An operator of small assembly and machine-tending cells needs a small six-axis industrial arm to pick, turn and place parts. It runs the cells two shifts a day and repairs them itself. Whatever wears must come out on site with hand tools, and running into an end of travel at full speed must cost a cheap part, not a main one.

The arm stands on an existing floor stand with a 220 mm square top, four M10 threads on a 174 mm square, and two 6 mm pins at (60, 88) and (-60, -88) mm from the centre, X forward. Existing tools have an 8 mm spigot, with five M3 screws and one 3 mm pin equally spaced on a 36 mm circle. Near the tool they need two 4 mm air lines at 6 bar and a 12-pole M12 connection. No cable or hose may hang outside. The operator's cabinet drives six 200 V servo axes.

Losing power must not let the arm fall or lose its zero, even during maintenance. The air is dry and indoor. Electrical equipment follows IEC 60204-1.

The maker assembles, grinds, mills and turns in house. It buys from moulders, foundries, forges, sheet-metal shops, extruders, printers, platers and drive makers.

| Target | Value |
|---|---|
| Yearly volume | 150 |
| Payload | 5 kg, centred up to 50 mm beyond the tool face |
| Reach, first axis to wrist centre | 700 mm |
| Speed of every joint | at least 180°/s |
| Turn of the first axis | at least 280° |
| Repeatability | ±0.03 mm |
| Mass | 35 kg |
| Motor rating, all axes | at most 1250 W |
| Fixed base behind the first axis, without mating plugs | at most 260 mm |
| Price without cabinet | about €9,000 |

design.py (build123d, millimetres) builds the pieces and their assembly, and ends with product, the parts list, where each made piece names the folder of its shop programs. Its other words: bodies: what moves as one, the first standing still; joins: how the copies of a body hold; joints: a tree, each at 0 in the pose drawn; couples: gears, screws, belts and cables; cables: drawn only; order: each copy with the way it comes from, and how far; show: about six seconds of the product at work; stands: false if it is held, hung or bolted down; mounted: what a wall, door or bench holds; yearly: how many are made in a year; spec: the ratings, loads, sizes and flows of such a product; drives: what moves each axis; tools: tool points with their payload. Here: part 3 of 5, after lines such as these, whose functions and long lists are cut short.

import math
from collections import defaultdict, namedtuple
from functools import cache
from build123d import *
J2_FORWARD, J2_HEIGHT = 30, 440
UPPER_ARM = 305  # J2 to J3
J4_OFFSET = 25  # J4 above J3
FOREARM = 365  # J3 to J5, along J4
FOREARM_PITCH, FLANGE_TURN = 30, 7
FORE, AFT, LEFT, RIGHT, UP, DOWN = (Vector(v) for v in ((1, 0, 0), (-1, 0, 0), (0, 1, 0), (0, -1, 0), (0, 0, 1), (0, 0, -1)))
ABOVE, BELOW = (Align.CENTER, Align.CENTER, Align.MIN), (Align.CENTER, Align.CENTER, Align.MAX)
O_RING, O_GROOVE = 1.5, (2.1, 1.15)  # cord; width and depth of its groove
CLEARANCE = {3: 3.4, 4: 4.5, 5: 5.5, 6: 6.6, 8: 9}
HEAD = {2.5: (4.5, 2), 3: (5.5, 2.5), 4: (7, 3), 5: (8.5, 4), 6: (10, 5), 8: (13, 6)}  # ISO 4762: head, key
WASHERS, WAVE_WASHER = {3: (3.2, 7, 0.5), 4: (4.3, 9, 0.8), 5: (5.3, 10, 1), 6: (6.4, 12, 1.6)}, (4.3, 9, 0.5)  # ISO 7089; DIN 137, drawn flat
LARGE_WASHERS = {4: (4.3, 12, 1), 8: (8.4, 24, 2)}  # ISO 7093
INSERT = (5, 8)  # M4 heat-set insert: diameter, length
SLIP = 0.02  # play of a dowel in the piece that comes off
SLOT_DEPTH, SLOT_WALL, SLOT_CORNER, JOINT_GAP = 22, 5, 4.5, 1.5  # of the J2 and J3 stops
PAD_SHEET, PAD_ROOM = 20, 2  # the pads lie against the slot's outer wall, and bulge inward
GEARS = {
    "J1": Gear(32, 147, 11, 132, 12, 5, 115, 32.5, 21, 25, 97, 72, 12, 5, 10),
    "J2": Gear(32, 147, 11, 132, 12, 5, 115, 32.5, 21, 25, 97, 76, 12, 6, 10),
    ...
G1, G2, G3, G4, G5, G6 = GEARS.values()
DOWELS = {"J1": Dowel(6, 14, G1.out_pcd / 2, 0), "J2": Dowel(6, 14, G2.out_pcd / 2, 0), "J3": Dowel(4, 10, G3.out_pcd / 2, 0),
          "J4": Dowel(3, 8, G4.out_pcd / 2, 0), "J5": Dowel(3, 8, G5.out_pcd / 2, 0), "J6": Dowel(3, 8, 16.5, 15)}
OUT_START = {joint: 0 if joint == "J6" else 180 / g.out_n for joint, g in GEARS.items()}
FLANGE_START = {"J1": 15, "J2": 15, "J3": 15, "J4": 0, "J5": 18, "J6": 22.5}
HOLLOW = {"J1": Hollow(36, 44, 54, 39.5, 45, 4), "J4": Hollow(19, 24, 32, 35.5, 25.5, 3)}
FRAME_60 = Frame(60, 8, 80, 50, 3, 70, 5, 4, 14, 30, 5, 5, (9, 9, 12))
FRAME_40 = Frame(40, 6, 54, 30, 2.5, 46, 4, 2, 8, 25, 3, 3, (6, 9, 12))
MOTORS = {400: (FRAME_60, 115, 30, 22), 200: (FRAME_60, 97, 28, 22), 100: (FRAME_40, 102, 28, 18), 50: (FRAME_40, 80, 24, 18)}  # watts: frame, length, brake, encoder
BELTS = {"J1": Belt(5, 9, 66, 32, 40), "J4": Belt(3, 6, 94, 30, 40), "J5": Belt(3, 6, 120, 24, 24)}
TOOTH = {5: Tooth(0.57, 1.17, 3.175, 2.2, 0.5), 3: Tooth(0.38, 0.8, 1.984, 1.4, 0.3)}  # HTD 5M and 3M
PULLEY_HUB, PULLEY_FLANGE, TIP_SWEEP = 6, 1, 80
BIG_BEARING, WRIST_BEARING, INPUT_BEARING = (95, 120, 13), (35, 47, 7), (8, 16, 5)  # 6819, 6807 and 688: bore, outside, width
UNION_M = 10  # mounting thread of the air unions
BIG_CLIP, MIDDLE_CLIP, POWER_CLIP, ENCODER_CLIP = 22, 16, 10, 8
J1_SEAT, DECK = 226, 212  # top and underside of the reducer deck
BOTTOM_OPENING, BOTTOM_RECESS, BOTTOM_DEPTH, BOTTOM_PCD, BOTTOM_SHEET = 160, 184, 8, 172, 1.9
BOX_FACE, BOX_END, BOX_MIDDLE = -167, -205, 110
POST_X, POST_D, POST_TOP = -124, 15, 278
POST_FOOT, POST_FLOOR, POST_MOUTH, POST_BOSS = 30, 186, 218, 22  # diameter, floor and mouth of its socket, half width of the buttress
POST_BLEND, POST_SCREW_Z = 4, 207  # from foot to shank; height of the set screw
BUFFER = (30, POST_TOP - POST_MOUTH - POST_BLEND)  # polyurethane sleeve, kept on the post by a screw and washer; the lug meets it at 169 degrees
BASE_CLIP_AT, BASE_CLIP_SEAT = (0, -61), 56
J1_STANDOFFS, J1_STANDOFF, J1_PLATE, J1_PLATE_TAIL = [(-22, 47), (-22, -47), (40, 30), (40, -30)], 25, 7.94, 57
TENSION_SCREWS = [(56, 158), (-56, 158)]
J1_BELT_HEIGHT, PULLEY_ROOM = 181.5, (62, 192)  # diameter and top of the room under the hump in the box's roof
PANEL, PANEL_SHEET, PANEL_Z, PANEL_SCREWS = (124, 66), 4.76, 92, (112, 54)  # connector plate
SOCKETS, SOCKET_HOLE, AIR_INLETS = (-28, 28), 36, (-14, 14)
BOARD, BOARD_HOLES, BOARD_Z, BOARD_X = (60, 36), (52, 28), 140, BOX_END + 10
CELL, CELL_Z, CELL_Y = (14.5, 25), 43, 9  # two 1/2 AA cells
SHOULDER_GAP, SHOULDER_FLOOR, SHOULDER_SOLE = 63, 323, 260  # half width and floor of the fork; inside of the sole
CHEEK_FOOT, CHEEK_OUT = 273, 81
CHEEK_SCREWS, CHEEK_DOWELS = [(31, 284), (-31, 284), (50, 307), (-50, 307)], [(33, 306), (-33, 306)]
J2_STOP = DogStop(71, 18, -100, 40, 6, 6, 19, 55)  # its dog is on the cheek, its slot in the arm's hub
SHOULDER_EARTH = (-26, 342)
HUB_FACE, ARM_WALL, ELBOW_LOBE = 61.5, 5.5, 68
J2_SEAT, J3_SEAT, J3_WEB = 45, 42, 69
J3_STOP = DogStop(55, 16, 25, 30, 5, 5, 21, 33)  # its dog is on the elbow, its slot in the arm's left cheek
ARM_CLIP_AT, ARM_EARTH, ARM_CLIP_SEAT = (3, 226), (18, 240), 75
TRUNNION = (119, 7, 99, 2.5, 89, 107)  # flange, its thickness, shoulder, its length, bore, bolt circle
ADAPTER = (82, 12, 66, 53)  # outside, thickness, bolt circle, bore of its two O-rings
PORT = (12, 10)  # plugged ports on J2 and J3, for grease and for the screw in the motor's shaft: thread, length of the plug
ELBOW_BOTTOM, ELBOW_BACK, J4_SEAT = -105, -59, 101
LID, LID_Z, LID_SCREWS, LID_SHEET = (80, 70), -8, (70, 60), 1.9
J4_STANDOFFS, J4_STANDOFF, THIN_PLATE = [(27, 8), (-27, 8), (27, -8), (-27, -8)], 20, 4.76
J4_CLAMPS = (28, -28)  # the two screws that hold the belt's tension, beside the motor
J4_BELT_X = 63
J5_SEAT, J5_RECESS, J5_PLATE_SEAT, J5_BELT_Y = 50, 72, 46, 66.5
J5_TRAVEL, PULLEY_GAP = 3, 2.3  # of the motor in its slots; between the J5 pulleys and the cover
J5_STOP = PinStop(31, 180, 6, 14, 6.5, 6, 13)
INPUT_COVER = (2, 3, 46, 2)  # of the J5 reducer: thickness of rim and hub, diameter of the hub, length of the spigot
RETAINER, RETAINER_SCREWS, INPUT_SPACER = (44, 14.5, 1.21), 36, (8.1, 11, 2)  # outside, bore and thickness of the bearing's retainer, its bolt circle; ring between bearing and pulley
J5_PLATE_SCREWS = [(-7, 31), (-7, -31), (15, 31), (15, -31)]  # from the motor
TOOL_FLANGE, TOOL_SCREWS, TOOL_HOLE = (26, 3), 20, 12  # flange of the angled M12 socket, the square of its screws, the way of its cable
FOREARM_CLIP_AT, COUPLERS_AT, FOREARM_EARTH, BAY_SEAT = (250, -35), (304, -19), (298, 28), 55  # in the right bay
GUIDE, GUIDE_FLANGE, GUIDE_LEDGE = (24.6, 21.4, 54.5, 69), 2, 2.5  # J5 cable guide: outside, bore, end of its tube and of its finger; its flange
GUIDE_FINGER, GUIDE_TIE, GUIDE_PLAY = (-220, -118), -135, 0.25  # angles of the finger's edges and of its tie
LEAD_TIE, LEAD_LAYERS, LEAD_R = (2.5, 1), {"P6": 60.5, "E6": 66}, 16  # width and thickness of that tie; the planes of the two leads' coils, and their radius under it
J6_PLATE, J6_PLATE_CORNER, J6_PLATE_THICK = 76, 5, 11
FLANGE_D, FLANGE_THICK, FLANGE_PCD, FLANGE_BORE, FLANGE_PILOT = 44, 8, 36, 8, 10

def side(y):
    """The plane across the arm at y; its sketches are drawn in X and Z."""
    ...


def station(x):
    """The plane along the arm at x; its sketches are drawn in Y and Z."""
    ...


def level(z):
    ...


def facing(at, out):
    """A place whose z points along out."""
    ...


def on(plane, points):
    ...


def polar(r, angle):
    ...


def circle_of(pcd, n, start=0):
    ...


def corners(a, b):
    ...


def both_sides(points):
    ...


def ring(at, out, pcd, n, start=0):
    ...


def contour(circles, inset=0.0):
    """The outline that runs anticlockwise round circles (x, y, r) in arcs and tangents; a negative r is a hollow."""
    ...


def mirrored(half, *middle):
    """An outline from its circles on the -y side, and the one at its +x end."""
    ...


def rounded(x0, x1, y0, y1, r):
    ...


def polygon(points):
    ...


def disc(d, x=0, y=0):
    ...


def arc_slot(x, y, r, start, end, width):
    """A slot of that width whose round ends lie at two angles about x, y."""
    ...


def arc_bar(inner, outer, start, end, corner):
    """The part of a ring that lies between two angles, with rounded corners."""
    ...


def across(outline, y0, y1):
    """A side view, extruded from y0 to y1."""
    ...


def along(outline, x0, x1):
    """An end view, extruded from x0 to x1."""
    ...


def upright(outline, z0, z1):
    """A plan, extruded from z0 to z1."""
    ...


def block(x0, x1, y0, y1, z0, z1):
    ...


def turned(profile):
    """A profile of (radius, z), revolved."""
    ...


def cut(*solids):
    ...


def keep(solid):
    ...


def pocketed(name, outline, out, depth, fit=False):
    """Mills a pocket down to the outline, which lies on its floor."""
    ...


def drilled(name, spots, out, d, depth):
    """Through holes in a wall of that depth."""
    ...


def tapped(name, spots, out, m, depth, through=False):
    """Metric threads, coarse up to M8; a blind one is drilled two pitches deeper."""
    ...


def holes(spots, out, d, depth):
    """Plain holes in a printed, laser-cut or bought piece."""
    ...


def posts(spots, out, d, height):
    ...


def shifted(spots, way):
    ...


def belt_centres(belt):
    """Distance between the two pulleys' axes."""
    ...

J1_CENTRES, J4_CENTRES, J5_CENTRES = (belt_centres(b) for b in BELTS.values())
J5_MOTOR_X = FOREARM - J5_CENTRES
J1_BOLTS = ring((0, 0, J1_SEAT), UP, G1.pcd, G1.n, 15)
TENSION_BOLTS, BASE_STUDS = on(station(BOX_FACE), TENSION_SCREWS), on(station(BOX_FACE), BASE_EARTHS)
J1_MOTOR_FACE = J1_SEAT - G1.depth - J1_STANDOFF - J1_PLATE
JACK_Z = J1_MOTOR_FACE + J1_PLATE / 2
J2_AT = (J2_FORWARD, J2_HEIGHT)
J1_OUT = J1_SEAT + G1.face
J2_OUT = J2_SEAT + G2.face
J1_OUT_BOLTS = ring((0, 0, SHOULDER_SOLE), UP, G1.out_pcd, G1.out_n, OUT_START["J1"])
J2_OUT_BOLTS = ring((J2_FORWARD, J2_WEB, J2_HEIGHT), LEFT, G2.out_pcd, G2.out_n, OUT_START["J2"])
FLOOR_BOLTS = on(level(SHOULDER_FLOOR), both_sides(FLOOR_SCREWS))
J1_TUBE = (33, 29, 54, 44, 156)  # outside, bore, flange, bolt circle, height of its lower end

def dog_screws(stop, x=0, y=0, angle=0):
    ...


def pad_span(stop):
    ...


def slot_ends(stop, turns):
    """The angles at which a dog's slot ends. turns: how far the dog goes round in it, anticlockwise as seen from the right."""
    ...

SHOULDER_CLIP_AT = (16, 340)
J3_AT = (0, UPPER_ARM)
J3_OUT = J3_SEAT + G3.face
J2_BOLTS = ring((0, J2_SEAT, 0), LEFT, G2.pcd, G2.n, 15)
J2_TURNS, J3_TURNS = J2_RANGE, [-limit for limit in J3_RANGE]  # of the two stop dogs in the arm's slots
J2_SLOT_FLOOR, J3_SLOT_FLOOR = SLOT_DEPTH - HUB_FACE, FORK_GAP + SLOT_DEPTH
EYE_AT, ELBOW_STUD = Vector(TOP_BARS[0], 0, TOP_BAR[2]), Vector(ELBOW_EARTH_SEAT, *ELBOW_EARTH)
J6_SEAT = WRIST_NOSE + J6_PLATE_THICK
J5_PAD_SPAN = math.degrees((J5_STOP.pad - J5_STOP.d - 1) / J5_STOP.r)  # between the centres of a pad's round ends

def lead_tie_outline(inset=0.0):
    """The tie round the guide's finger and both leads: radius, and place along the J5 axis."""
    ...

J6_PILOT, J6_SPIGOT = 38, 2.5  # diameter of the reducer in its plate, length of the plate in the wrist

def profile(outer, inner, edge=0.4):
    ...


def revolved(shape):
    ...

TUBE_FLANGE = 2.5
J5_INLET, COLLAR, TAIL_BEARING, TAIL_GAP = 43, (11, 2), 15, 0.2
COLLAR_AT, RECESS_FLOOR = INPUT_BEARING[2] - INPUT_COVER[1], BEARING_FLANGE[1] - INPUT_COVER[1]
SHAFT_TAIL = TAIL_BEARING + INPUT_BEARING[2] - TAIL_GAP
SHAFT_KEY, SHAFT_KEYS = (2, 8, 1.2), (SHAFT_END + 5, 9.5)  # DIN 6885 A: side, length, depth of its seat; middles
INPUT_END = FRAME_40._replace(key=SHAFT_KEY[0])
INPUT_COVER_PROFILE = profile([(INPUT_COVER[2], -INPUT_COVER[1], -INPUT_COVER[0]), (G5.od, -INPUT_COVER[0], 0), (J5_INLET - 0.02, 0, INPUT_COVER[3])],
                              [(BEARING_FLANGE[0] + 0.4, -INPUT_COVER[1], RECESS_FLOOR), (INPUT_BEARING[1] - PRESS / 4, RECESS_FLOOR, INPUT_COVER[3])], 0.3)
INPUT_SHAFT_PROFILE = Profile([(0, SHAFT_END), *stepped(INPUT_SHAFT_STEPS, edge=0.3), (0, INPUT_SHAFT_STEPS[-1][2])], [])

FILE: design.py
def make_j5_input_cover():
    with BuildPart() as cover:
        add(revolved(INPUT_COVER_PROFILE))
        drilled("screws", ring((0, 0, 0), UP, G5.pcd, G5.n, FLANGE_START["J5"]), UP, CLEARANCE[G5.m], INPUT_COVER[0])
        tapped("retainer", ring((0, 0, INPUT_COVER[3]), UP, RETAINER_SCREWS, 4), UP, 3, INPUT_COVER[1] + INPUT_COVER[3], True)
    return cover.part


def key_outline(z=0.0):
    wide, long, _ = SHAFT_KEY
    return contour([(0, z + way * (long - wide) / 2, wide / 2) for way in (-1, 1)])


def make_j5_input_shaft():
    with BuildPart() as shaft:
        add(revolved(INPUT_SHAFT_PROFILE))
        for z in SHAFT_KEYS:
            pocketed("key seat", station(INPUT_BEARING[0] / 2 - SHAFT_KEY[2]) * key_outline(z), FORE, SHAFT_KEY[2] + 0.2)
        tapped("tail screw", [UP * SHAFT_TAIL], UP, 4, 6)
    return shaft.part


# ================================================================ Belt drives
def tip_radius(belt, teeth):
    return teeth * belt.pitch / math.tau - TOOTH[belt.pitch].land


def tooth_face(belt):
    return belt.width + (2 if belt.pitch == 5 else 1)


def tooth_corner(belt, teeth):
    """The centre of the radius between the flank of the groove on +x and the tip of the next tooth."""
    tooth = TOOTH[belt.pitch]
    y = tooth.groove / 2 + tooth.tip
    return Vector(math.sqrt((tip_radius(belt, teeth) - tooth.tip) ** 2 - y ** 2), y)


def grooves(belt, teeth):
    """The round-bottomed grooves of an HTD pulley, which run out in the radii of the tips."""
    tooth, centre = TOOTH[belt.pitch], tooth_corner(belt, teeth)
    half, root = tooth.groove / 2, tip_radius(belt, teeth) - tooth.depth
    with BuildSketch(mode=Mode.PRIVATE) as groove:
        with BuildLine():
            flank = Line((root + half, half), (centre.X, half))
            tip = CenterArc(centre, tooth.tip, -90, TIP_SWEEP)
            beyond = tip @ 1 + tip % 1 * tooth.tip / 2
            Polyline(tip @ 1, beyond, (beyond.X + 1, 0))
            mirror(about=Plane.XZ)
            ThreePointArc(flank @ 0, (root, 0), (root + half, -half))
        make_face()
    return [Rot(0, 0, 360 * k / teeth) * groove.face() for k in range(teeth)]


PULLEY_SEAT = {"J1": J1_SEAT - HOLLOW["J1"].end - J1_BELT_HEIGHT + tooth_face(BELTS["J1"]) / 2, "J4": J4_SEAT - HOLLOW["J4"].end - J4_BELT_X + tooth_face(BELTS["J4"]) / 2}


def hollow_pulley_profile(joint):
    belt, shaft, seat = BELTS[joint], HOLLOW[joint], PULLEY_SEAT[joint]
    tip, face = 2 * tip_radius(belt, belt.gear), tooth_face(belt)
    return profile([(tip, 0, face), (tip - 2 * TOOTH[belt.pitch].depth - 0.3, face, seat + 3.5)], [(shaft.bore, 0, seat), (shaft.end_d + 0.03, seat, seat + 3.5)], 0.3)


def hollow_pulley(joint):
    belt, shaft = BELTS[joint], HOLLOW[joint]
    with BuildPart() as pulley:
        add(revolved(hollow_pulley_profile(joint)))
        cut(*(upright(groove, 0, tooth_face(belt)) for groove in grooves(belt, belt.gear)))
        drilled("screws", ring((0, 0, 0), DOWN, shaft.pcd, 6), DOWN, CLEARANCE[shaft.m], PULLEY_SEAT[joint])
    return pulley.part


def make_j1_pulley():
    return hollow_pulley("J1")


def make_j4_pulley():
    return hollow_pulley("J4")


def key_of(frame, low, high, play=0.0):
    """A DIN 6885 key on the x side of the shaft, or its keyway."""
    return block(0, frame.shaft / 2 + 0.4 * frame.key + 4 * play, -frame.key / 2 - play, frame.key / 2 + play, low, high)


def set_screw_of(frame):
    return along(disc(4, 0, PULLEY_HUB / 2), frame.shaft / 2, frame.shaft / 2 + 5).rotate(Axis.Z, 90)


def pulley_middle(belt):
    return PULLEY_HUB + PULLEY_FLANGE + tooth_face(belt) / 2


@cache
def make_pulley(belt, frame, hub=True):
    """Without a hub, its set screw lies between the teeth."""
    tip, face = tip_radius(belt, belt.motor), tooth_face(belt)
    z = PULLEY_HUB + PULLEY_FLANGE
    with BuildPart() as pulley:
        add(upright(disc(2 * tip), z, z + face))
        cut(*(upright(groove, z, z + face) for groove in grooves(belt, belt.motor)))
        add([upright(disc(2 * tip + 4), PULLEY_HUB, z), upright(disc(2 * tip + 4), z + face, z + face + PULLEY_FLANGE)])
        if hub:
            add(upright(disc(frame.shaft + 10), 0, PULLEY_HUB))
        cut(upright(disc(frame.shaft + 0.02), -1, 40), key_of(frame, -1, 40, 0.01), across(disc(4, 0, PULLEY_HUB / 2 if hub else pulley_middle(belt)), 0, 30))
    return pulley.part


@cache
def make_set_screw(frame):
    with BuildPart() as screw:
        add(set_screw_of(frame))
        with BuildSketch(Plane((0, frame.shaft / 2 + 5, PULLEY_HUB / 2), FORE, LEFT)):
            RegularPolygon(1, 6, major_radius=False)
        extrude(amount=-2, mode=Mode.SUBTRACT)
    return screw.part


def belt_geometry(belt):
    """Pitch radii of reducer and motor pulley, their distance, the slant and the length of a straight run."""
    r1, r2, c = belt.gear * belt.pitch / math.tau, belt.motor * belt.pitch / math.tau, belt_centres(belt)
    slant = math.asin((r1 - r2) / c)
    return r1, r2, c, slant, c * math.cos(slant)


def pulley_turns(belt):
    """The angles at which reducer and motor pulley mesh with the belt as it is drawn."""
    r1, r2, _, slant, run = belt_geometry(belt)
    top = math.pi / 2 - slant
    return math.degrees(top + belt.pitch / 2 / r1), math.degrees(top - (belt.pitch / 2 - run) % belt.pitch / r2)

def make_belt(belt):
    """An HTD belt round the reducer's pulley at the origin and the motor's on +x."""
    (r1, r2, c, slant, run), tooth = belt_geometry(belt), TOOTH[belt.pitch]
    wrap = r2 * (math.pi - 2 * slant)

    def point(s, out):
        if s < run + wrap:
            centre, r, angle, ahead = (0, r1, math.pi / 2 - slant, s) if s < run else (c, r2, math.pi / 2 - slant - (s - run) / r2, 0)
        else:
            s -= run + wrap
            centre, r, angle, ahead = (c, r2, slant - math.pi / 2, s) if s < run else (0, r1, slant - math.pi / 2 - (s - run) / r1, 0)
        return centre + (r + out) * math.cos(angle) + ahead * math.sin(angle), (r + out) * math.sin(angle) - ahead * math.cos(angle)
    shape = [(-0.46, 0), (-0.24, 0.85), (0.24, 0.85), (0.46, 0)]
    inside = [point((k + 0.5) * belt.pitch + u * tooth.groove, 0.02 - tooth.land - v * tooth.depth) for k in range(belt.teeth) for u, v in shape]
    with BuildPart() as loop:
        add(upright(Face(contour([(0, 0, r1 + tooth.back), (c, 0, r2 + tooth.back)]).outer_wire(), [Wire.make_polygon(inside)]), -belt.width / 2, belt.width / 2))
    return loop.part


# ================================================================ Laser-cut pieces
Plate = namedtuple("Plate", "outline thickness holes slots threads")  # holes and threads: (x, y, size); slots: (x, y, width, travel)


def motor_holes(frame):
    return [(x, y, frame.m) for x, y in circle_of(frame.pcd, frame.n, 45)]


def open_slot(x, y):
    """The circles of a slot for an M5 screw at x, y that is open toward +x."""
    half = CLEARANCE[5] / 2
    return [(x + 5, y - half - 4, 4), (x - 3, y, -half), (x + 5, y + half + 4, 4)]


def pad_outline(stop):
    inner, outer = stop.r - stop.wide / 2 + PAD_ROOM, stop.r + stop.wide / 2 - 0.05
    return arc_bar(inner, outer, 0, pad_span(stop), SLOT_CORNER)


J1_SLOTS = [(J1_CENTRES + x, y) for x, y in J1_STANDOFFS]
J1_PLATE_HALF = [(5 - J1_PLATE_TAIL, -5, 5), (-25, -25, 10), (J1_SLOTS[1][0] - 8, J1_SLOTS[1][1] - 3, 8), *open_slot(*J1_SLOTS[1]), (J1_CENTRES - 4, -47, -6), *open_slot(*J1_SLOTS[3])]
PLATES = {  # the J1 plate slides off its loosened screws; the J4 carrier is an H, through whose upper gap the belt comes out
    "J1 motor plate": Plate(contour(mirrored(J1_PLATE_HALF, (J1_CENTRES, 0, -19))), J1_PLATE, [(0, 0, FRAME_60.pilot + 0.4)], [], motor_holes(FRAME_60)),
    "Tension bar": Plate(contour([(*TENSION_SCREWS[1], 6), (*TENSION_SCREWS[0], 6), (0, JACK_Z, 8)]), THIN_PLATE, [(0, JACK_Z, CLEARANCE[5]), *((y, z, CLEARANCE[4]) for y, z in TENSION_SCREWS)], [], []),
    "J4 carrier": Plate(contour(mirrored([(18, -15.5, -6), (-4, -28, 6.5), (J4_CENTRES + 10, -27, 5.5), (J4_CENTRES - 22, -13.5, -8)])), THIN_PLATE,
                        [(J4_CENTRES + z, y, CLEARANCE[3]) for y, z in J4_STANDOFFS], [(0, y, CLEARANCE[4], 3) for y in J4_CLAMPS], []),
    "J4 motor plate": Plate(contour(mirrored([(-15, -15, 7), (0, J4_CLAMPS[1], 6.5), (15, -15, 7)])), THIN_PLATE, [(0, 0, FRAME_40.pilot + 0.4)], [], motor_holes(FRAME_40) + [(0, y, 4) for y in J4_CLAMPS]),
    "J5 motor plate": Plate(rounded(-22, 25, -37, 37, 5), THIN_PLATE, [(0, 0, FRAME_40.pilot + 0.4)], [(x, y, CLEARANCE[4], J5_TRAVEL) for x, y in J5_PLATE_SCREWS], motor_holes(FRAME_40)),
    "Connector plate": Plate(contour([(x, y, 6) for x, y in corners(PANEL[0] - 12, PANEL[1] - 12)]), PANEL_SHEET,
                             [*((y, 0, SOCKET_HOLE + 0.3) for y in SOCKETS), *((x, y, CLEARANCE[4]) for x, y in corners(*PANEL_SCREWS))], [], [(0, z, UNION_M) for z in AIR_INLETS]),
    "Bottom plate": Plate(disc(BOTTOM_RECESS - 2), BOTTOM_SHEET, [(x, y, CLEARANCE[4]) for x, y in circle_of(BOTTOM_PCD, 6, 30)], [], []),
    "Elbow lid": Plate(contour([(x, y, 5) for x, y in corners(LID[0] - 10, LID[1] - 10)]), LID_SHEET, [(x, y, CLEARANCE[3]) for x, y in corners(*LID_SCREWS)], [], []),
    "Cell clamp": Plate(contour([(x, y, 3) for x, y in corners(2 * CELL_Y + 32, 12)]), LID_SHEET, [(s * (CELL_Y + 14), 0, CLEARANCE[3]) for s in (1, -1)], [], []),
    "J5 bearing retainer": Plate(disc(RETAINER[0]), RETAINER[2], [(0, 0, RETAINER[1]), *((x, y, CLEARANCE[3]) for x, y in circle_of(RETAINER_SCREWS, 4))], [], []),
    **{f"{joint} stop pad": Plate(pad_outline(stop), PAD_SHEET, [], [], []) for joint, stop in (("J2", J2_STOP), ("J3", J3_STOP))},  # cast polyurethane rubber (AU), 60 Shore D
    "J5 stop pad": Plate(arc_slot(0, 0, J5_STOP.r, 0, J5_PAD_SPAN, J5_STOP.d + 0.9), J5_STOP.depth - 1, [], [], []),  # 90 Shore A
}


def make_plate(name):
    sizes = PLATES[name]
    with BuildPart() as plate:
        with BuildSketch():
            add(sizes.outline)
            for x, y, d in sizes.holes + sizes.threads:
                with Locations((x, y)):
                    Circle(d / 2, mode=Mode.SUBTRACT)
            for x, y, width, travel in sizes.slots:
                with Locations((x, y)):
                    SlotCenterToCenter(travel, width, mode=Mode.SUBTRACT)
        extrude(amount=sizes.thickness)
    return plate.part


def make_j1_motor_plate():
    with BuildPart() as plate:
        add(make_plate("J1 motor plate"))
        tapped("jack screw", [Vector(-J1_PLATE_TAIL, 0, J1_PLATE / 2)], AFT, 5, 15)
    return plate.part


BOARD_THICK = 1.6
BOARD_PLUGS = {"J1": (-12, -9), "J2": (12, -9), "J3": (0, 9)}  # the two cells, and the line to the encoders


def make_battery_board():
    with BuildPart() as board:
        Box(*BOARD, BOARD_THICK, align=ABOVE)
        holes(on(level(0), corners(*BOARD_HOLES)), DOWN, 3.2, BOARD_THICK)
    return board.part


# ================================================================ Bought pieces
def motor_flat(frame):
    """Distance from the axis, and half width, of a motor's flanks."""
    return frame.side / 2, frame.pcd / 2 / math.sqrt(2) - HEAD[frame.m][0] / 2 - 0.5


def motor_section(frame):
    """The square of a servo motor, with its corners notched for the screws."""
    a, b = motor_flat(frame)
    return polygon(both_sides([(a, b), (b, b), (b, a), (-b, a), (-b, b), (-a, b)]))


def plug_at(watts, encoder):
    """The middle of a motor's power or encoder plug."""
    frame, length, _, cap = MOTORS[watts]
    high, wide, long = frame.plug
    return Vector((1 + wide / 2) * (-1 if encoder else 1), (frame.side + high) / 2, 2 + long / 2 - length + (0 if encoder else cap))


def plug_of(watts, encoder):
    at, (high, wide, long) = plug_at(watts, encoder), MOTORS[watts][0].plug
    return block(at.X - wide / 2, at.X + wide / 2, at.Y - high / 2 - 8 * encoder - 1, at.Y + high / 2, at.Z - long / 2, at.Z + long / 2)


@cache
def make_motor_stator(watts):
    frame, length, brake, cap = MOTORS[watts]
    back = brake + cap - length
    with BuildPart() as stator:
        Box(frame.side, frame.side, frame.flange, align=BELOW)
        keep(upright(disc(frame.corner), -20, 0))
        add(upright(motor_section(frame), back, -frame.flange))
        Cylinder(frame.pilot / 2, frame.spigot, align=ABOVE)
        holes(on(level(0), motor_holes(frame)), UP, CLEARANCE[frame.m], frame.flange)
        cut(upright(disc(0.6 * frame.side), back + 5, -frame.flange - 2), upright(disc(frame.shaft + 0.06), back, 5))
    return stator.part


@cache
def make_motor_brake(watts):
    frame, length, brake, cap = MOTORS[watts]
    with BuildPart() as housing:
        add([upright(motor_section(frame), cap - length, cap + brake - length), plug_of(watts, False)])
        cut(upright(disc(0.7 * frame.side + 1), cap + brake - length - 9, cap + brake - length - 5), upright(disc(frame.shaft + 1), -length, 0))
    return housing.part


@cache
def make_motor_encoder(watts):
    frame, length, _, cap = MOTORS[watts]
    with BuildPart() as encoder:
        add([upright(disc(frame.side - 6), -length, cap - length), plug_of(watts, True)])
        cut(upright(disc(0.6 * frame.side), 5 - length, cap - length))
    return encoder.part


@cache
def make_motor_rotor(watts):
    frame, length, brake, cap = MOTORS[watts]
    back = brake + cap - length
    with BuildPart() as rotor:
        add(upright(disc(frame.shaft), 8 - length, frame.reach))
        chamfer(rotor.edges().sort_by(Axis.Z)[-1], 0.5)
        add(upright(disc(0.6 * frame.side - 1), back + 7, -frame.flange - 4))  # magnets
        add([upright(disc(0.7 * frame.side), back - 8.5, back - 5.5), upright(disc(0.5 * frame.side), 8 - length, 9 - length)])  # brake disc, code disc
        holes([UP * frame.reach], UP, frame.end_m, 2 * frame.end_m + 2)
        add(key_of(frame, frame.reach / 2 + 0.5, frame.reach - 1) - upright(disc(frame.shaft - 2), 0, 40))
    return rotor.part


def gear_inside(gear):
    """Pitch radius of the teeth, floor of the gear's room, underside of the output bearing."""
    return 1.27 * gear.size, gear.cover - gear.depth, round(gear.face - 0.45 * gear.size - 4, 1)


KEYED = {"J2": (FRAME_60, ADAPTER[1] + G2.depth), "J3": (FRAME_60, ADAPTER[1] + G3.depth), "J6": (FRAME_40, J6_PLATE_THICK)}  # motor, and its face below the flange
COVER_THREADS = {"J1": (J1_STANDOFFS, 5, 9), "J2": (circle_of(ADAPTER[2], 4), 4, 8), "J3": (circle_of(ADAPTER[2], 4), 4, 8), "J4": (J4_STANDOFFS, 3, 7)}


def out_thread(gear):
    return 1.6 * gear.out_m + 1.5


def make_gear_housing(joint):
    """Circular spline, input cover and the outer ring of the crossed-roller bearing."""
    g = GEARS[joint]
    pitch, floor, bearing = gear_inside(g)
    inlet = HOLLOW[joint].shaft / 2 + 0.05 if joint in HOLLOW else {"J5": J5_INLET / 2, "J6": 10}.get(joint, FRAME_60.pilot / 2)
    pilot, body, race = (J6_PILOT if joint == "J6" else g.body) / 2, g.body / 2, g.out_d / 2 + 0.05
    cover = [(pilot - 0.5, -g.depth), (pilot, 0.5 - g.depth), (pilot, 0)] if g.depth else []
    with BuildPart() as housing:
        add(turned([(inlet, -g.depth), *cover, (g.od / 2, 0), (g.od / 2, g.flange), (body, g.flange), (body, g.top - 0.5), (body - 0.5, g.top),
                    (race, g.top), (race, bearing), (pitch + 0.5, bearing), (pitch + 0.5, floor), (inlet, floor)]))
        holes(ring((0, 0, g.flange), UP, g.pcd, g.n, FLANGE_START[joint]), UP, CLEARANCE[g.m], g.flange)
        if joint in COVER_THREADS:
            spots, m, depth = COVER_THREADS[joint]
            holes(on(level(-g.depth), spots), DOWN, m, depth)
        if joint == "J6":  # the unit's own screws and jacking holes
            holes(ring((0, 0, g.flange), UP, g.pcd, g.n), UP, 2.5, 5)
            heads = ring((0, 0, g.top), UP, g.body - 6.5, 10)
            posts(heads, UP, HEAD[2.5][0], 2.5)
            holes(shifted(heads, UP * 2.5), UP, HEAD[2.5][1], 1.3)
    return housing.part


def make_gear_output(joint):
    """Flexspline and the inner ring of the crossed-roller bearing."""
    g, dowel = GEARS[joint], DOWELS[joint]
    pitch, floor, bearing = gear_inside(g)
    bore, r = HOLLOW[joint].shaft / 2 + 0.05 if joint in HOLLOW else (INPUT_BEARING[1] + SLIP) / 2 if joint == "J5" else FLANGE_PILOT / 2, g.out_d / 2
    with BuildPart() as output:
        add(turned([(bore, bearing + 0.1), (pitch - 0.4, bearing + 0.1), (pitch - 0.4, floor + 1), (pitch + 0.4, floor + 1), (pitch + 0.4, bearing + 0.1), (r, bearing + 0.1), (r, g.face - 0.5), (r - 0.5, g.face), (bore, g.face)]))
        holes(ring((0, 0, g.face), UP, g.out_pcd, g.out_n, OUT_START[joint]), UP, g.out_m, out_thread(g))
        holes(on(level(g.face), [polar(dowel.r, dowel.angle)]), UP, dowel.d + SLIP, dowel.length / 2 + 1)
    return output.part


def make_wave_generator(joint):
    g = GEARS[joint]
    pitch, floor, bearing = gear_inside(g)
    with BuildPart() as cam:
        add(upright(disc(2 * pitch - 1), floor + 2, floor + 2 + 0.3 * g.size))
        if joint in HOLLOW:
            shaft = HOLLOW[joint]
            add([upright(disc(shaft.shaft), -shaft.end, g.face - 2), upright(disc(shaft.end_d), -shaft.end, -g.depth - 0.2)])
            cut(upright(disc(shaft.bore), -60, 60))
            holes(ring((0, 0, -shaft.end), DOWN, shaft.pcd, 6), DOWN, shaft.m, 6.5)
        elif joint in KEYED:
            frame, below = KEYED[joint]
            end = frame.reach - below
            add(upright(disc(frame.shaft + 10), end - frame.reach / 2, end + 3))
            cut(upright(disc(frame.shaft + 0.02), -60, end), key_of(frame, -60, end, 0.01), upright(disc(CLEARANCE[frame.end_m]), -60, 60), upright(disc(frame.shaft), end + 3, 60))
        else:
            add([upright(disc(16), floor + 2, TAIL_BEARING - 1), upright(disc(11.8), floor + 2, TAIL_BEARING)])
            cut(upright(disc(INPUT_BEARING[0] + SLIP), 0, 30), key_of(INPUT_END, 0, 30, 0.01))
    return cam.part


def make_bearing_ring(sizes, outer, flange=None):
    """The row of balls is drawn as one ring, with the inner race"""
    bore, outside, width = sizes
    race, ball = (bore + outside) / 4, (outside - bore) / 8
    with BuildPart() as ring_:
        rim = [(outside, 0, width - flange[1]), (flange[0], width - flange[1], width)] if flange else [(outside, 0, width)]
        add(revolved(profile(rim, [(2 * race + 0.1, 0, width)], 0.3) if outer else profile([(2 * race, 0, width)], [(bore, 0, width)], 0.3)))
        with Locations(UP * width / 2):
            Torus(race, ball + 0.02 * outer, mode=Mode.SUBTRACT if outer else Mode.ADD)
    return ring_.part


def make_plug(m, length, deep):
    """DIN 906, or an ISO 4026 set screw: both have a hexagon socket of half their diameter."""
    with BuildPart() as plug_:
        add(turned([(0, -length), (0.4 * m, -length), (m / 2, 0.1 * m - length), (m / 2, 0), (0, 0)]))
        with BuildSketch():
            RegularPolygon(m / 4, 6, major_radius=False)
        extrude(amount=-deep, mode=Mode.SUBTRACT)
    return plug_.part


def make_o_ring(bore):
    with BuildPart() as seal:
        Torus((bore + O_RING) / 2, O_RING / 2)
    return seal.part


@cache
def make_screw(m, length):
    """ISO 4762."""
    head, key = HEAD[m]
    with BuildPart() as screw:
        add(turned([(0, -length), (0.39 * m, -length), (m / 2, 0.12 * m - length), (m / 2, 0), (head / 2, 0), (head / 2, 0.9 * m), (0.45 * head, m), (0, m)]))
        with BuildSketch(level(m)):
            RegularPolygon(key / 2, 6, major_radius=False)
        extrude(amount=-0.55 * m, mode=Mode.SUBTRACT)
    return screw.part


def make_forming_screw(length):
    with BuildPart() as screw:
        add(turned([(0, -length), (0.3, -length), (1.45, 2.3 - length), (1.45, 0), (2.8, 0), (2.8, 1.4), (1.6, 2.2), (0, 2.2)]))
        cut(block(-1.4, 1.4, -0.3, 0.3, 1, 3), block(-0.3, 0.3, -1.4, 1.4, 1, 3))
    return screw.part


def make_washer(bore, outside, thick):
    with BuildPart() as washer:
        Cylinder(outside / 2, thick, align=ABOVE)
        Hole(bore / 2)
    return washer.part


def make_pin(d, length):
    """ISO 2338, or ISO 8734 where it is a stop."""
    with BuildPart() as pin:
        Cylinder(d / 2, length, align=ABOVE)
        chamfer(pin.edges().filter_by(GeomType.CIRCLE), d / 10)
    return pin.part


def make_key():
    with BuildPart() as key:
        add(upright(key_outline(), 0, SHAFT_KEY[0]))
    return key.part


def make_insert():
    with BuildPart() as insert:
        Cylinder(INSERT[0] / 2, INSERT[1], align=BELOW)
        Hole(2)
    return insert.part


STANDOFFS = {5: (8, J1_STANDOFF, 8), 3: (5.5, J4_STANDOFF, 6)}  # across flats, length, stud


def make_standoff(m):
    flats, length, stud = STANDOFFS[m]
    with BuildPart() as standoff:
        with BuildSketch():
            RegularPolygon(flats / 2, 6, major_radius=False)
        extrude(amount=length)
        Cylinder(m / 2, stud, align=BELOW)
        holes([UP * length], UP, m, stud + 2)
    return standoff.part


CLIP_BAND, CLIP_WIDTH = 1.5, 10


def clip_middle(d):
    """The middle of a P-clip's loop, from its screw."""
    return Vector(d / 2 + 7, 0, d / 2 + CLIP_BAND)


def make_clip(d):
    middle = clip_middle(d)
    with BuildPart() as clip:
        add([across(disc(d + 2 * CLIP_BAND - 0.2, middle.X, middle.Z), -CLIP_WIDTH / 2, CLIP_WIDTH / 2), block(0, middle.X, -CLIP_WIDTH / 2, CLIP_WIDTH / 2, 0, CLIP_BAND), upright(disc(CLIP_WIDTH), 0, CLIP_BAND)])
        cut(across(disc(d - 0.2, middle.X, middle.Z), -10, 10))
        holes([UP * CLIP_BAND], UP, 4.3, CLIP_BAND)
    return clip.part


SOCKET_THREAD, SOCKET_BACK, UNION_THREAD = 12, 10, 13  # lengths
COUPLER = 32  # length of a mated in-line plug and socket
LUG_THICK, LUG_REACH, LUG_WIRE = 0.75, 17, 2.3  # ring terminal: its ring, and the end and height of its barrel


def make_panel_socket():
    r = SOCKET_HOLE / 2
    with BuildPart() as socket:
        add(turned([(0, -SOCKET_BACK), (r - 1, -SOCKET_BACK), (r - 1, -3), (r + 3, -3), (r + 3, 0), (r, 0), (r, SOCKET_THREAD), (r - 1, SOCKET_THREAD), (r - 1, 26), (r - 3, 26), (r - 3, 14), (0, 14)]))
        add(block(-1.5, 1.5, r - 4.5, r - 2, 14, 25))  # key
        posts(ring((0, 0, 14), UP, 20, 12) + ring((0, 0, 14), UP, 10, 6), UP, 1.5, 8)
    return socket.part


def make_socket_nut():
    with BuildPart() as nut:
        with BuildSketch():
            RegularPolygon(20.5, 8, major_radius=False, rotation=22.5)
            Circle(SOCKET_HOLE / 2, mode=Mode.SUBTRACT)
        extrude(amount=5)
    return nut.part


def make_air_union():
    flats, high = 12, 9
    with BuildPart() as union:
        with BuildSketch():
            RegularPolygon(flats / 2, 6, major_radius=False)
        extrude(amount=3)
        Cylinder(flats / 2 - 0.5, high, align=ABOVE)
        Cylinder(UNION_M / 2, UNION_THREAD, align=BELOW)
        Hole(4.1 / 2)
    return union.part


def make_tool_socket():
    """It faces forward, so that the tool's plug lies along the forearm."""
    (wide, thick), axis = TOOL_FLANGE, 11
    with BuildPart() as socket:
        add(upright(rounded(-wide / 2, wide / 2, -wide / 2, wide / 2, 3), 0, thick))
        add(upright(rounded(-7, 7, -7, 7, 3), thick, axis + 7))
        add(along(disc(12, 0, axis), 0, 22))
        holes([Vector(22, 0, axis)], FORE, 10, 9)
        holes(on(level(thick), corners(TOOL_SCREWS, TOOL_SCREWS)), UP, CLEARANCE[3], thick)
    return socket.part


def make_coupler(clip):
    with BuildPart() as coupler:
        Cylinder(clip / 2 - 0.1, COUPLER)
        chamfer(coupler.edges().filter_by(GeomType.CIRCLE), 1.5)
    return coupler.part


# The harness lies in two rows on a saddle on the J2 and J3 motors, and a tie straps both to the motor
LAY = 4.8  # distance of the lines in the bundle
SADDLE, SADDLE_WALL, SADDLE_LIP, SADDLE_EDGE = (-14, 26), 1.6, 3, 1.2  # its ends are from the tie
TIE, TIE_AT = (4.8, 1.2), 42  # width, thickness; from the motor's tail
ROWS = [FRAME_60.side / 2 + SADDLE_WALL + 2.6 + k * LAY * math.sqrt(0.75) for k in (0, 1)]  # from the motor's axis


def make_cable_saddle():
    top, half = motor_flat(FRAME_60)
    with BuildPart() as saddle:
        add(block(-half - SADDLE_LIP, half + SADDLE_LIP, top - SADDLE_LIP, top + SADDLE_WALL, *SADDLE))
        fillet(saddle.faces().sort_by(Axis.Y)[-1].edges(), SADDLE_EDGE)
        cut(block(-half - 0.2, half + 0.2, 0, top, *SADDLE))
    return saddle.part


def make_cable_tie():
    (top, half), (wide, thick) = motor_flat(FRAME_60), TIE
    right = [(half, -top, 0.05), (top, -half, 0.05), (top, half, 0.05), (half + SADDLE_LIP - SADDLE_EDGE, top + SADDLE_WALL - SADDLE_EDGE, SADDLE_EDGE), (3 * LAY, ROWS[0], 5), (2.5 * LAY, ROWS[1], 2.5)]
    inside = right + [(-x, y, r) for x, y, r in reversed(right)]
    with BuildPart() as tie:
        add([upright(contour(inside, -thick), -wide / 2, wide / 2), block(-top - 6, -top - 0.5, -4, 4, -4, 4)])
        cut(upright(contour(inside), -wide, wide))
    return tie.part


def make_lead_tie():
    (wide, thick), inner, middle = LEAD_TIE, GUIDE[1] / 2 - 0.2, sum(LEAD_LAYERS.values()) / 2
    with BuildPart() as tie:
        add([across(lead_tie_outline(-thick), -wide / 2, wide / 2), block(inner - 3.5, inner - 0.5, -2.2, 2.2, middle, middle + 4.5)])
        cut(across(lead_tie_outline(), -wide, wide))
    return tie.part


def make_cell():
    with BuildPart() as cell:
        Cylinder(CELL[0] / 2, CELL[1])
        fillet(cell.edges().filter_by(GeomType.CIRCLE), 0.8)
    return cell.part


def make_ring_terminal():
    with BuildPart() as terminal:
        add([upright(disc(8), 0, LUG_THICK), block(0, 9, -1.8, 1.8, 0, LUG_THICK), along(disc(4.3, 0, LUG_WIRE), 7, LUG_REACH)])
        Hole(4.3 / 2)
    return terminal.part


# ================================================================ Where every copy sits, and the order of assembly
Link = namedtuple("Link", "body frame")
BASE = Link("base", Rot(0, 0, -90))  # the robot faces -y
SHOULDER = Link("shoulder", BASE.frame)
ARM = Link("upper arm", BASE.frame * Pos(J2_FORWARD, 0, J2_HEIGHT))
ELBOW = Link("elbow", ARM.frame * Pos(0, 0, UPPER_ARM) * Rot(0, -FOREARM_PITCH, 0) * Pos(0, 0, J4_OFFSET))
FORK = Link("forearm", ELBOW.frame)
WRIST = Link("wrist", ELBOW.frame * Pos(FOREARM, 0, 0))
FLANGE = Link("flange", WRIST.frame)
HERE = Location()

PLACES, BODIES, JOINS = defaultdict(list), defaultdict(list), []


def point(link, at):
    return [round(v, 3) for v in (link.frame * Pos(Vector(at))).position]


def way(link, direction):
    return [round(v, 6) for v in (link.frame * Pos(Vector(direction).normalized())).position - link.frame.position]


def fit(piece, link, *places):
    """Adds copies of a piece to a link, and gives their names."""
    names = []
    for place in places or [HERE]:
        PLACES[piece].append(link.frame * place)
        names.append(f"{piece}-{len(PLACES[piece])}")
    BODIES[link.body] += names
    return names


def spinning(link, body):
    return Link(body, link.frame)


def put(copies, link=None, direction=None, travel=30):
    return {"put": copies, "from": way(link, direction), "travel": travel} if link else {"put": copies}


def round_corners(step, link, *moves):
    """A step whose way out is several straight moves."""
    return {"put": step["put"], "path": [[round(v * move.length, 3) for v in way(link, move)] for move in moves]}


def screw_in(m, length, link, spots, out, grip=0.0):
    """Screws whose heads stand grip above the spots."""
    return put(fit(f"Screw M{m}x{length}", link, *(facing(spot + out * grip, out) for spot in spots)), link, out, length + 3)


def screw_on_washers(m, length, link, spots, out, grip=0.0):
    return [put(fit(f"Washer M{m}", link, *(facing(spot + out * grip, out) for spot in spots)), link, out, 5), screw_in(m, length, link, spots, out, grip + WASHERS[m][2])]


def press_in(piece, link, places, out, seat, travel=20, join="press"):
    copies = fit(piece, link, *places)
    JOINS.extend([copy, seat, join] for copy in copies)
    return put(copies, link, out, travel)


def within(place, points):
    return [(place * Pos(Vector(p))).position for p in points]


def spin(angle):
    return Rot(0, 0, angle)


def gear(joint, place, housing, output, out_turn=0.0, in_turn=0.0):
    rotor = spinning(housing, f"{joint} wave generator")
    return (fit(f"{joint} reducer housing", housing, place) + fit(f"{joint} reducer output", output, place * spin(out_turn)) + fit(f"{joint} wave generator", rotor, place * spin(in_turn)))


def output_dowel(joint, link, place, out, seat):
    """It is pressed into the bare piece, on an anvil, so that no press force passes through the reducer's bearing. place: the middle of the output's face."""
    d, length, r, angle = DOWELS[joint]
    return press_in(f"Pin {d}x{length}", link, [place * Pos(*polar(r, angle), -length / 2)], out, seat)


MOTOR_OF = {}  # joint: watts, link, place, stator, rotor


def motor(joint, watts, link, place, turn, shaft_turn=0.0):
    rotor = spinning(link, f"{joint} wave generator" if joint in KEYED else f"{joint} motor")
    copies = [copy for part in ("stator", "brake", "encoder") for copy in fit(f"Motor {watts} W {part}", link, place * spin(turn))] + fit(f"Motor {watts} W rotor", rotor, place * spin(shaft_turn))
    MOTOR_OF[joint] = watts, link, place * spin(turn), copies[0], copies[-1]
    return copies


def motor_screws(joint, length, out):
    watts, link, place, *_ = MOTOR_OF[joint]
    frame = MOTORS[watts][0]
    return screw_in(frame.m, length, link, within(place, [(x, y, 0) for x, y, _ in motor_holes(frame)]), out, frame.flange)


def small_pulley(joint, link, place):
    return fit(f"{joint} motor pulley", link, place) + fit(f"{joint} set screw", link, place)


def belt_motor(joint, watts, link, place, out, belt_z, turn, screw, flip=0):
    """A motor on its plate, with its pulley. place: the motor's face, with x toward the reducer; flip: 180 turns the pulley's hub outward."""
    belt = BELTS[joint]
    mesh = pulley_turns(belt)[1] + 180
    pulley = place * Pos(0, 0, belt_z) * spin(mesh) * Rot(flip, 0, 0) * Pos(0, 0, -pulley_middle(belt))
    return {"group": f"{joint} motor", "steps": [
        put(fit(f"{joint} motor plate", link, place)),
        put(motor(joint, watts, link, place, turn, mesh), link, -out, 35),
        motor_screws(joint, screw, -out),
        put(small_pulley(joint, spinning(link, f"{joint} motor"), pulley), link, out, 30)]}


def lay_belt(joint, link, place, belt_z):  # at J1 and J4 it already hangs on the reducer's pulley and is only slipped onto the motor's
    return {"put": fit(f"{joint} belt", link, place * Pos(belt_centres(BELTS[joint]), 0, belt_z) * spin(180)), "in_place": "threaded"}


def hollow_gear(joint, place, housing, output, out, screw, mesh):
    """A hollow reducer with its pulley and the standoffs of the motor plate."""
    shaft, rotor, (spots, m, _) = HOLLOW[joint], spinning(housing, f"{joint} wave generator"), COVER_THREADS[joint]
    pulley = place * Pos(0, 0, -shaft.end - PULLEY_SEAT[joint]) * spin(mesh)
    feet = within(place, [(x, y, -GEARS[joint].depth) for x, y in spots])
    return feet, {"group": f"{joint} gear", "steps": [
        put(gear(joint, place, housing, output, 0, mesh)),
        put(fit(f"{joint} pulley", rotor, pulley), housing, -out, 15),
        screw_in(shaft.m, screw, rotor, within(pulley, circle_of(shaft.pcd, 6)), -out),
        put(fit(f"Standoff M{m}", housing, *(facing(foot, -out) for foot in feet)), housing, -out, 12)]}


def direct_drive(joint, watts, link, output, centre, seat, face, bolts, screw, out_turn, turn, saddle_turn):
    """J2 or J3: the reducer from the left; adapter, motor, cable saddle, trunnion and bearing from the right."""
    g, (x, z) = GEARS[joint], centre
    place = facing(Vector(x, seat, z), LEFT)
    flange = place * Pos(0, 0, -g.depth - ADAPTER[1])
    trunnion = fit("Trunnion", link, facing(Vector(x, TRUNNION[1] - face, z), RIGHT))
    end = Vector(x, seat - g.depth - ADAPTER[1] + FRAME_60.reach, z)
    saddle, tie = (fit(name, link, flange * Pos(0, 0, TIE_AT - MOTORS[watts][1]) * spin(saddle_turn)) for name in ("Cable saddle", "Cable tie"))
    servo = motor(joint, watts, link, flange, turn)
    JOINS.extend([tie[0], held, "tie"] for held in (saddle[0], servo[1]))
    return [
        put(gear(joint, place, link, output, out_turn), link, LEFT, 60),
        screw_in(g.m, screw, link, bolts, LEFT, g.flange),
        {"group": f"{joint} adapter", "steps": [
            put(fit("Motor adapter", link, flange)),
            lay_o_ring(ADAPTER[3], link, flange.position, RIGHT),
            lay_o_ring(ADAPTER[3], link, flange.position + LEFT * ADAPTER[1], LEFT)]},
        put([f"@{joint} adapter"], link, RIGHT, 100),
        screw_in(4, 14, link, within(flange, [(a, b, 4.5) for a, b in circle_of(ADAPTER[2], 4)]), RIGHT),
        put(servo, link, RIGHT, 115),
        motor_screws(joint, 16, RIGHT),
        screw_in(FRAME_60.end_m, 12, spinning(link, f"{joint} wave generator"), [end], LEFT, 3),
        put(saddle, link, RIGHT, 75),
        {"put": tie, "in_place": "tied"},
        put(trunnion, link, RIGHT, 70),
        screw_in(4, 12, link, ring((x, TRUNNION[1] - face, z), RIGHT, TRUNNION[5], 6), RIGHT, 3),
        put(bearing("Bearing 6819", output, link, Vector(x, -face - TRUNNION[3], z), trunnion[0]), link, RIGHT, 60)]


def bearing(name, seated, pressed, at, journal, out=RIGHT):
    outer, inner = fit(f"{name} outer ring", seated, facing(at, out)), fit(f"{name} inner ring", pressed, facing(at, out))
    JOINS.append([inner[0], journal, "press"])
    return outer + inner


def lay_o_ring(bore, link, face, out):
    return put(fit(f"O-ring {bore}", link, facing(face - out * O_GROOVE[1] / 2, out)), link, out, 8)


def stop_dog(joint, stop, link, centre, face):
    """The dog stands in its pocket in the face at y, which looks to the left."""
    floor = face - stop.key
    return [put(fit(f"{joint} stop dog", link, facing(*on(side(floor), [centre]), LEFT) * spin(-stop.angle)), link, LEFT, 10),
            screw_in(stop.m, 30, link, on(side(floor), dog_screws(stop, *centre, stop.angle)), LEFT, stop.grip)]


def stop_pads(joint, ends, span, link, centre, floor, seat):
    """A pad is glued into each end of the slot, which is open to the right."""
    pads = fit(f"{joint} stop pad", link, *(Location(side(floor)) * Pos(*centre) * spin(angle) for angle in (ends[0], ends[1] - span)))
    JOINS.extend([pad, seat, "glue"] for pad in pads)
    return put(pads, link, RIGHT, 25)


def plug_port(link, at):  # its thread tapers and takes sealant
    return put(fit("Port plug", link, facing(at + LEFT * (PORT[1] + 1), LEFT)), link, LEFT, 12)


Stud = namedtuple("Stud", "link at out tails")  # tails: the way each ring terminal points
STUDS = {"supply": Stud(BASE, BASE_STUDS[0], AFT, [LEFT]), "base": Stud(BASE, BASE_STUDS[1], AFT, [UP]),
         "shoulder": Stud(SHOULDER, *on(side(-CHEEK_OUT), [SHOULDER_EARTH]), RIGHT, [(DOWN + AFT).normalized(), DOWN]),
         "arm": Stud(ARM, *on(side(-ARM_CLIP_SEAT), [ARM_EARTH]), RIGHT, [(DOWN + FORE).normalized(), DOWN]),
         "elbow": Stud(ELBOW, ELBOW_STUD, AFT, [RIGHT, UP]), "forearm": Stud(FORK, *on(side(-BAY_SEAT), [FOREARM_EARTH]), RIGHT, [DOWN])}
Clip = namedtuple("Clip", "d link at out turn")
CLIPS = {"base": Clip(BIG_CLIP, BASE, Vector(*BASE_CLIP_AT, BASE_CLIP_SEAT), DOWN, -90), "shoulder": Clip(BIG_CLIP, SHOULDER, *on(side(-CHEEK_OUT), [SHOULDER_CLIP_AT]), RIGHT, 180),
         "arm": Clip(BIG_CLIP, ARM, *on(side(-ARM_CLIP_SEAT), [ARM_CLIP_AT]), RIGHT, 180), "forearm": Clip(MIDDLE_CLIP, FORK, *on(side(-J5_SEAT), [FOREARM_CLIP_AT]), RIGHT, 90),
         "P6": Clip(POWER_CLIP, FORK, *on(side(-BAY_SEAT), [COUPLERS_AT]), RIGHT, 90), "E6": Clip(ENCODER_CLIP, FORK, *on(side(-BAY_SEAT - CLIP_BAND), [COUPLERS_AT]), RIGHT, -90)}


def earth_stud(name):
    """Ring terminals on bare metal, under a wave washer and a screw of their own."""
    link, at, out, tails = STUDS[name]
    lugs = [put(fit("Earth terminal", link, Location(Plane(at + out * k * LUG_THICK, tail, out))), link, out, 30) for k, tail in enumerate(tails)]
    stack = len(tails) * LUG_THICK
    return [*lugs, put(fit("Wave washer", link, facing(at + out * stack, out)), link, out, 30), screw_in(4, 8, link, [at], out, stack + WAVE_WASHER[2])]


def clip_place(name):
    return facing(CLIPS[name].at, CLIPS[name].out) * spin(CLIPS[name].turn)


def clip_centre(name):
    return (clip_place(name) * Pos(clip_middle(CLIPS[name].d))).position


def clip_on(*names):
    """One clip, or two, under a screw."""
    _, link, at, out, _ = CLIPS[names[0]]
    return [*(put(fit(f"Cable clip {CLIPS[name].d}", link, clip_place(name)), link, out, 25) for name in names), screw_in(4, 6 + 2 * len(names), link, [at], out, CLIP_BAND * len(names))]


def coupler(piece, line):
    copies = fit(piece, FORK, facing(clip_centre(line), FORE))
    JOINS.append([copies[0], f"Cable clip {CLIPS[line].d}-1", "clamp"])
    return put(copies, FORK, FORE, 24)


def lead_tie():
    copies = fit("Lead tie", WRIST, Location(side(0)) * spin(GUIDE_TIE))
    JOINS.append([copies[0], "J5 cable guide-1", "tie"])
    return {"put": copies, "in_place": "tied"}

def j5_input(place):
    """The cover of the J5 input with its bearing, the retainer, and the shaft with its spacer and keys."""
    rotor = spinning(FORK, "J5 wave generator")
    shaft, hub = place * spin(-J5_MESH), place * Pos(0, 0, -INPUT_COVER[1])
    keys = [shaft * facing(Vector(INPUT_BEARING[0] / 2 - SHAFT_KEY[2], 0, z), FORE) for z in SHAFT_KEYS]
    steps = [put(fit("J5 input cover", FORK, place)),
             put(bearing("Bearing F688", FORK, rotor, (place * Pos(0, 0, COLLAR_AT)).position, "J5 input shaft-1", LEFT), FORK, LEFT, 10),
             put(fit("J5 bearing retainer", FORK, facing(hub.position, LEFT)), FORK, LEFT, 10),
             screw_in(3, 6, FORK, within(hub, circle_of(RETAINER_SCREWS, 4)), LEFT, RETAINER[2]),
             put(fit("J5 input shaft", rotor, shaft), FORK, RIGHT, 20),
             put(fit("Spacer ring", rotor, facing(hub.position, LEFT)), FORK, LEFT, 15),
             press_in("Key", rotor, keys, (shaft * Pos(FORE)).position - shaft.position, "J5 input shaft-1", 5)]
    JOINS.append(["Bearing F688 outer ring-1", "J5 input cover-1", "press"])
    return {"group": "J5 input", "steps": steps}


def end_screw(m, length, link, at, out):
    """A screw with a large washer in the end of a post or shaft."""
    return [put(fit(f"Large washer M{m}", link, facing(at, out)), link, out, 15), screw_in(m, length, link, [at], out, LARGE_WASHERS[m][2])]


def form_in(length, spots, out, grip):
    return put(fit(f"Forming screw {length}", BASE, *(facing(spot + out * grip, out) for spot in spots)), BASE, out, length + 3)


J1_MOTOR = Pos(-J1_CENTRES, 0, J1_MOTOR_FACE)
J4_MOTOR = Location(Plane((J4_SEAT - G4.depth - J4_STANDOFF, 0, -J4_CENTRES), UP, FORE))
J5_MOTOR = facing(Vector(J5_MOTOR_X, J5_PLATE_SEAT, 0), LEFT)
J1_BELT_Z, J4_BELT_Z, J5_BELT_Z = J1_BELT_HEIGHT - J1_MOTOR.position.Z, J4_BELT_X - J4_MOTOR.position.X, J5_BELT_Y - J5_PLATE_SEAT
J1_FEET, J1_GEAR = hollow_gear("J1", Pos(0, 0, J1_SEAT), BASE, SHOULDER, UP, 16, pulley_turns(BELTS["J1"])[0] + 180)
J4_FEET, J4_GEAR = hollow_gear("J4", facing(FORE * J4_SEAT, FORE), ELBOW, FORK, FORE, 10, pulley_turns(BELTS["J4"])[0] - 90)
J5_MESH = pulley_turns(BELTS["J5"])[0] + 180
J5_PLACE, J5_OUTPUT = facing(Vector(FOREARM, J5_SEAT + G5.flange, 0), RIGHT), Link(WRIST.body, FORK.frame)
J5_PULLEY = facing(Vector(FOREARM, J5_BELT_Y, 0), LEFT) * spin(J5_MESH)
J6_PLACE = facing(FORE * J6_SEAT, FORE)
TOOL_PLACE = J6_PLACE * Pos(0, 0, G6.face) * spin(-FLANGE_TURN)
PANEL_X = BOX_END - PANEL_SHEET

# Every screw has threadlocker, and those in drives, stops, cheeks and the forearm's root are class 12.9; the outputs of J2, J3 and J6 and the J5 input cover are bedded on flange sealant; none of it is listed
# The harness is drawn in from the base, small plugs first, and is clipped or tied on both sides of J1 to J5 before the covers close on it; cables have no step
# Each cheek centres itself on its bearing and is screwed down; only then are its dowel holes reamed through both castings. The programs ream each casting by itself
ORDER = [
    # Base and J1
    put(fit("Base", BASE)),
    J1_GEAR,
    put(["@J1 gear"], BASE, UP, 100),
    screw_in(G1.m, 20, BASE, J1_BOLTS, UP, G1.flange),
    belt_motor("J1", 400, BASE, J1_MOTOR, UP, J1_BELT_Z, 90, 16),
    round_corners(put(["@J1 motor"]), BASE, DOWN * 20, AFT * 230),
    lay_belt("J1", BASE, J1_MOTOR, J1_BELT_Z),
    put(fit("Tension bar", BASE, Location(station(BOX_FACE - THIN_PLATE))), BASE, AFT, 10),
    screw_in(4, 12, BASE, TENSION_BOLTS, AFT, THIN_PLATE),
    screw_in(5, 50, BASE, [Vector(BOX_FACE, 0, JACK_Z)], AFT, THIN_PLATE),  # the jack screw draws the belt tight
    *screw_on_washers(5, 16, BASE, J1_FEET, DOWN, J1_STANDOFF + J1_PLATE),
    put(fit("Stop post", BASE, Pos(POST_X, 0, POST_FLOOR)), BASE, UP, 70),
    put(fit("Set screw", BASE, facing(Vector(POST_X - POST_FOOT / 2 + 0.025 - 8, 0, POST_SCREW_Z), AFT)), BASE, AFT, 10),
    put(fit("Stop buffer", BASE, Pos(POST_X, 0, POST_TOP - BUFFER[1])), BASE, UP, 60),
    *end_screw(8, 12, BASE, Vector(POST_X, 0, POST_TOP), UP),
    *earth_stud("base"),
    *clip_on("base"),
    # Shoulder
    {"group": "shoulder", "steps": [
        put(fit("Shoulder", SHOULDER)),
        output_dowel("J1", SHOULDER, facing(UP * J1_OUT, UP), DOWN, "Shoulder-1"),
        output_dowel("J2", SHOULDER, facing(Vector(J2_FORWARD, J2_OUT, J2_HEIGHT), LEFT), RIGHT, "Shoulder-1")]},
    put(["@shoulder"], SHOULDER, UP, 40),
    screw_in(G1.out_m, 16, SHOULDER, J1_OUT_BOLTS, UP),
    {"put": fit("J1 cable tube", SHOULDER, Pos(0, 0, SHOULDER_SOLE)), "from": way(SHOULDER, UP), "travel": 180},
    screw_in(3, 8, SHOULDER, ring((0, 0, SHOULDER_SOLE), UP, J1_TUBE[3], 3), UP, TUBE_FLANGE),
    put(fit("Floor cover", SHOULDER, Pos(0, 0, SHOULDER_FLOOR)), SHOULDER, UP, 30),
    *screw_on_washers(3, 14, SHOULDER, FLOOR_BOLTS, UP, 8),
    # Upper arm and J2
    {"group": "upper arm", "steps": [
        put(fit("Upper arm", ARM)),
        output_dowel("J3", ARM, facing(Vector(0, J3_OUT, UPPER_ARM), LEFT), RIGHT, "Upper arm-1"),
        *direct_drive("J2", 400, ARM, Link(SHOULDER.body, ARM.frame), (0, 0), J2_SEAT, HUB_FACE, J2_BOLTS, 20, 0, -90, 0),
        stop_pads("J2", slot_ends(J2_STOP, J2_TURNS), pad_span(J2_STOP), ARM, (0, 0), J2_SLOT_FLOOR, "Upper arm-1"),
        stop_pads("J3", slot_ends(J3_STOP, J3_TURNS), pad_span(J3_STOP), ARM, J3_AT, J3_SLOT_FLOOR, "Upper arm-1")]},
    put(["@upper arm"], ARM, RIGHT, 200),
    *screw_on_washers(G2.out_m, 20, SHOULDER, J2_OUT_BOLTS, LEFT),
    plug_port(SHOULDER, Vector(J2_FORWARD, J2_OUT, J2_HEIGHT)),
    {"group": "shoulder cheek", "steps": [
        put(fit("Shoulder cheek", SHOULDER)),
        *stop_dog("J2", J2_STOP, SHOULDER, J2_AT, -SHOULDER_GAP)]},
    put(["@shoulder cheek"], SHOULDER, RIGHT, 70),
    screw_in(6, 20, SHOULDER, on(side(8 - CHEEK_OUT), CHEEK_SCREWS), RIGHT),
    press_in("Pin 6x24", SHOULDER, [facing(at, RIGHT) for at in on(side(8 - SHOULDER_GAP), CHEEK_DOWELS)], RIGHT, "Shoulder-1", 30),
    *clip_on("shoulder"),
    *earth_stud("shoulder"),
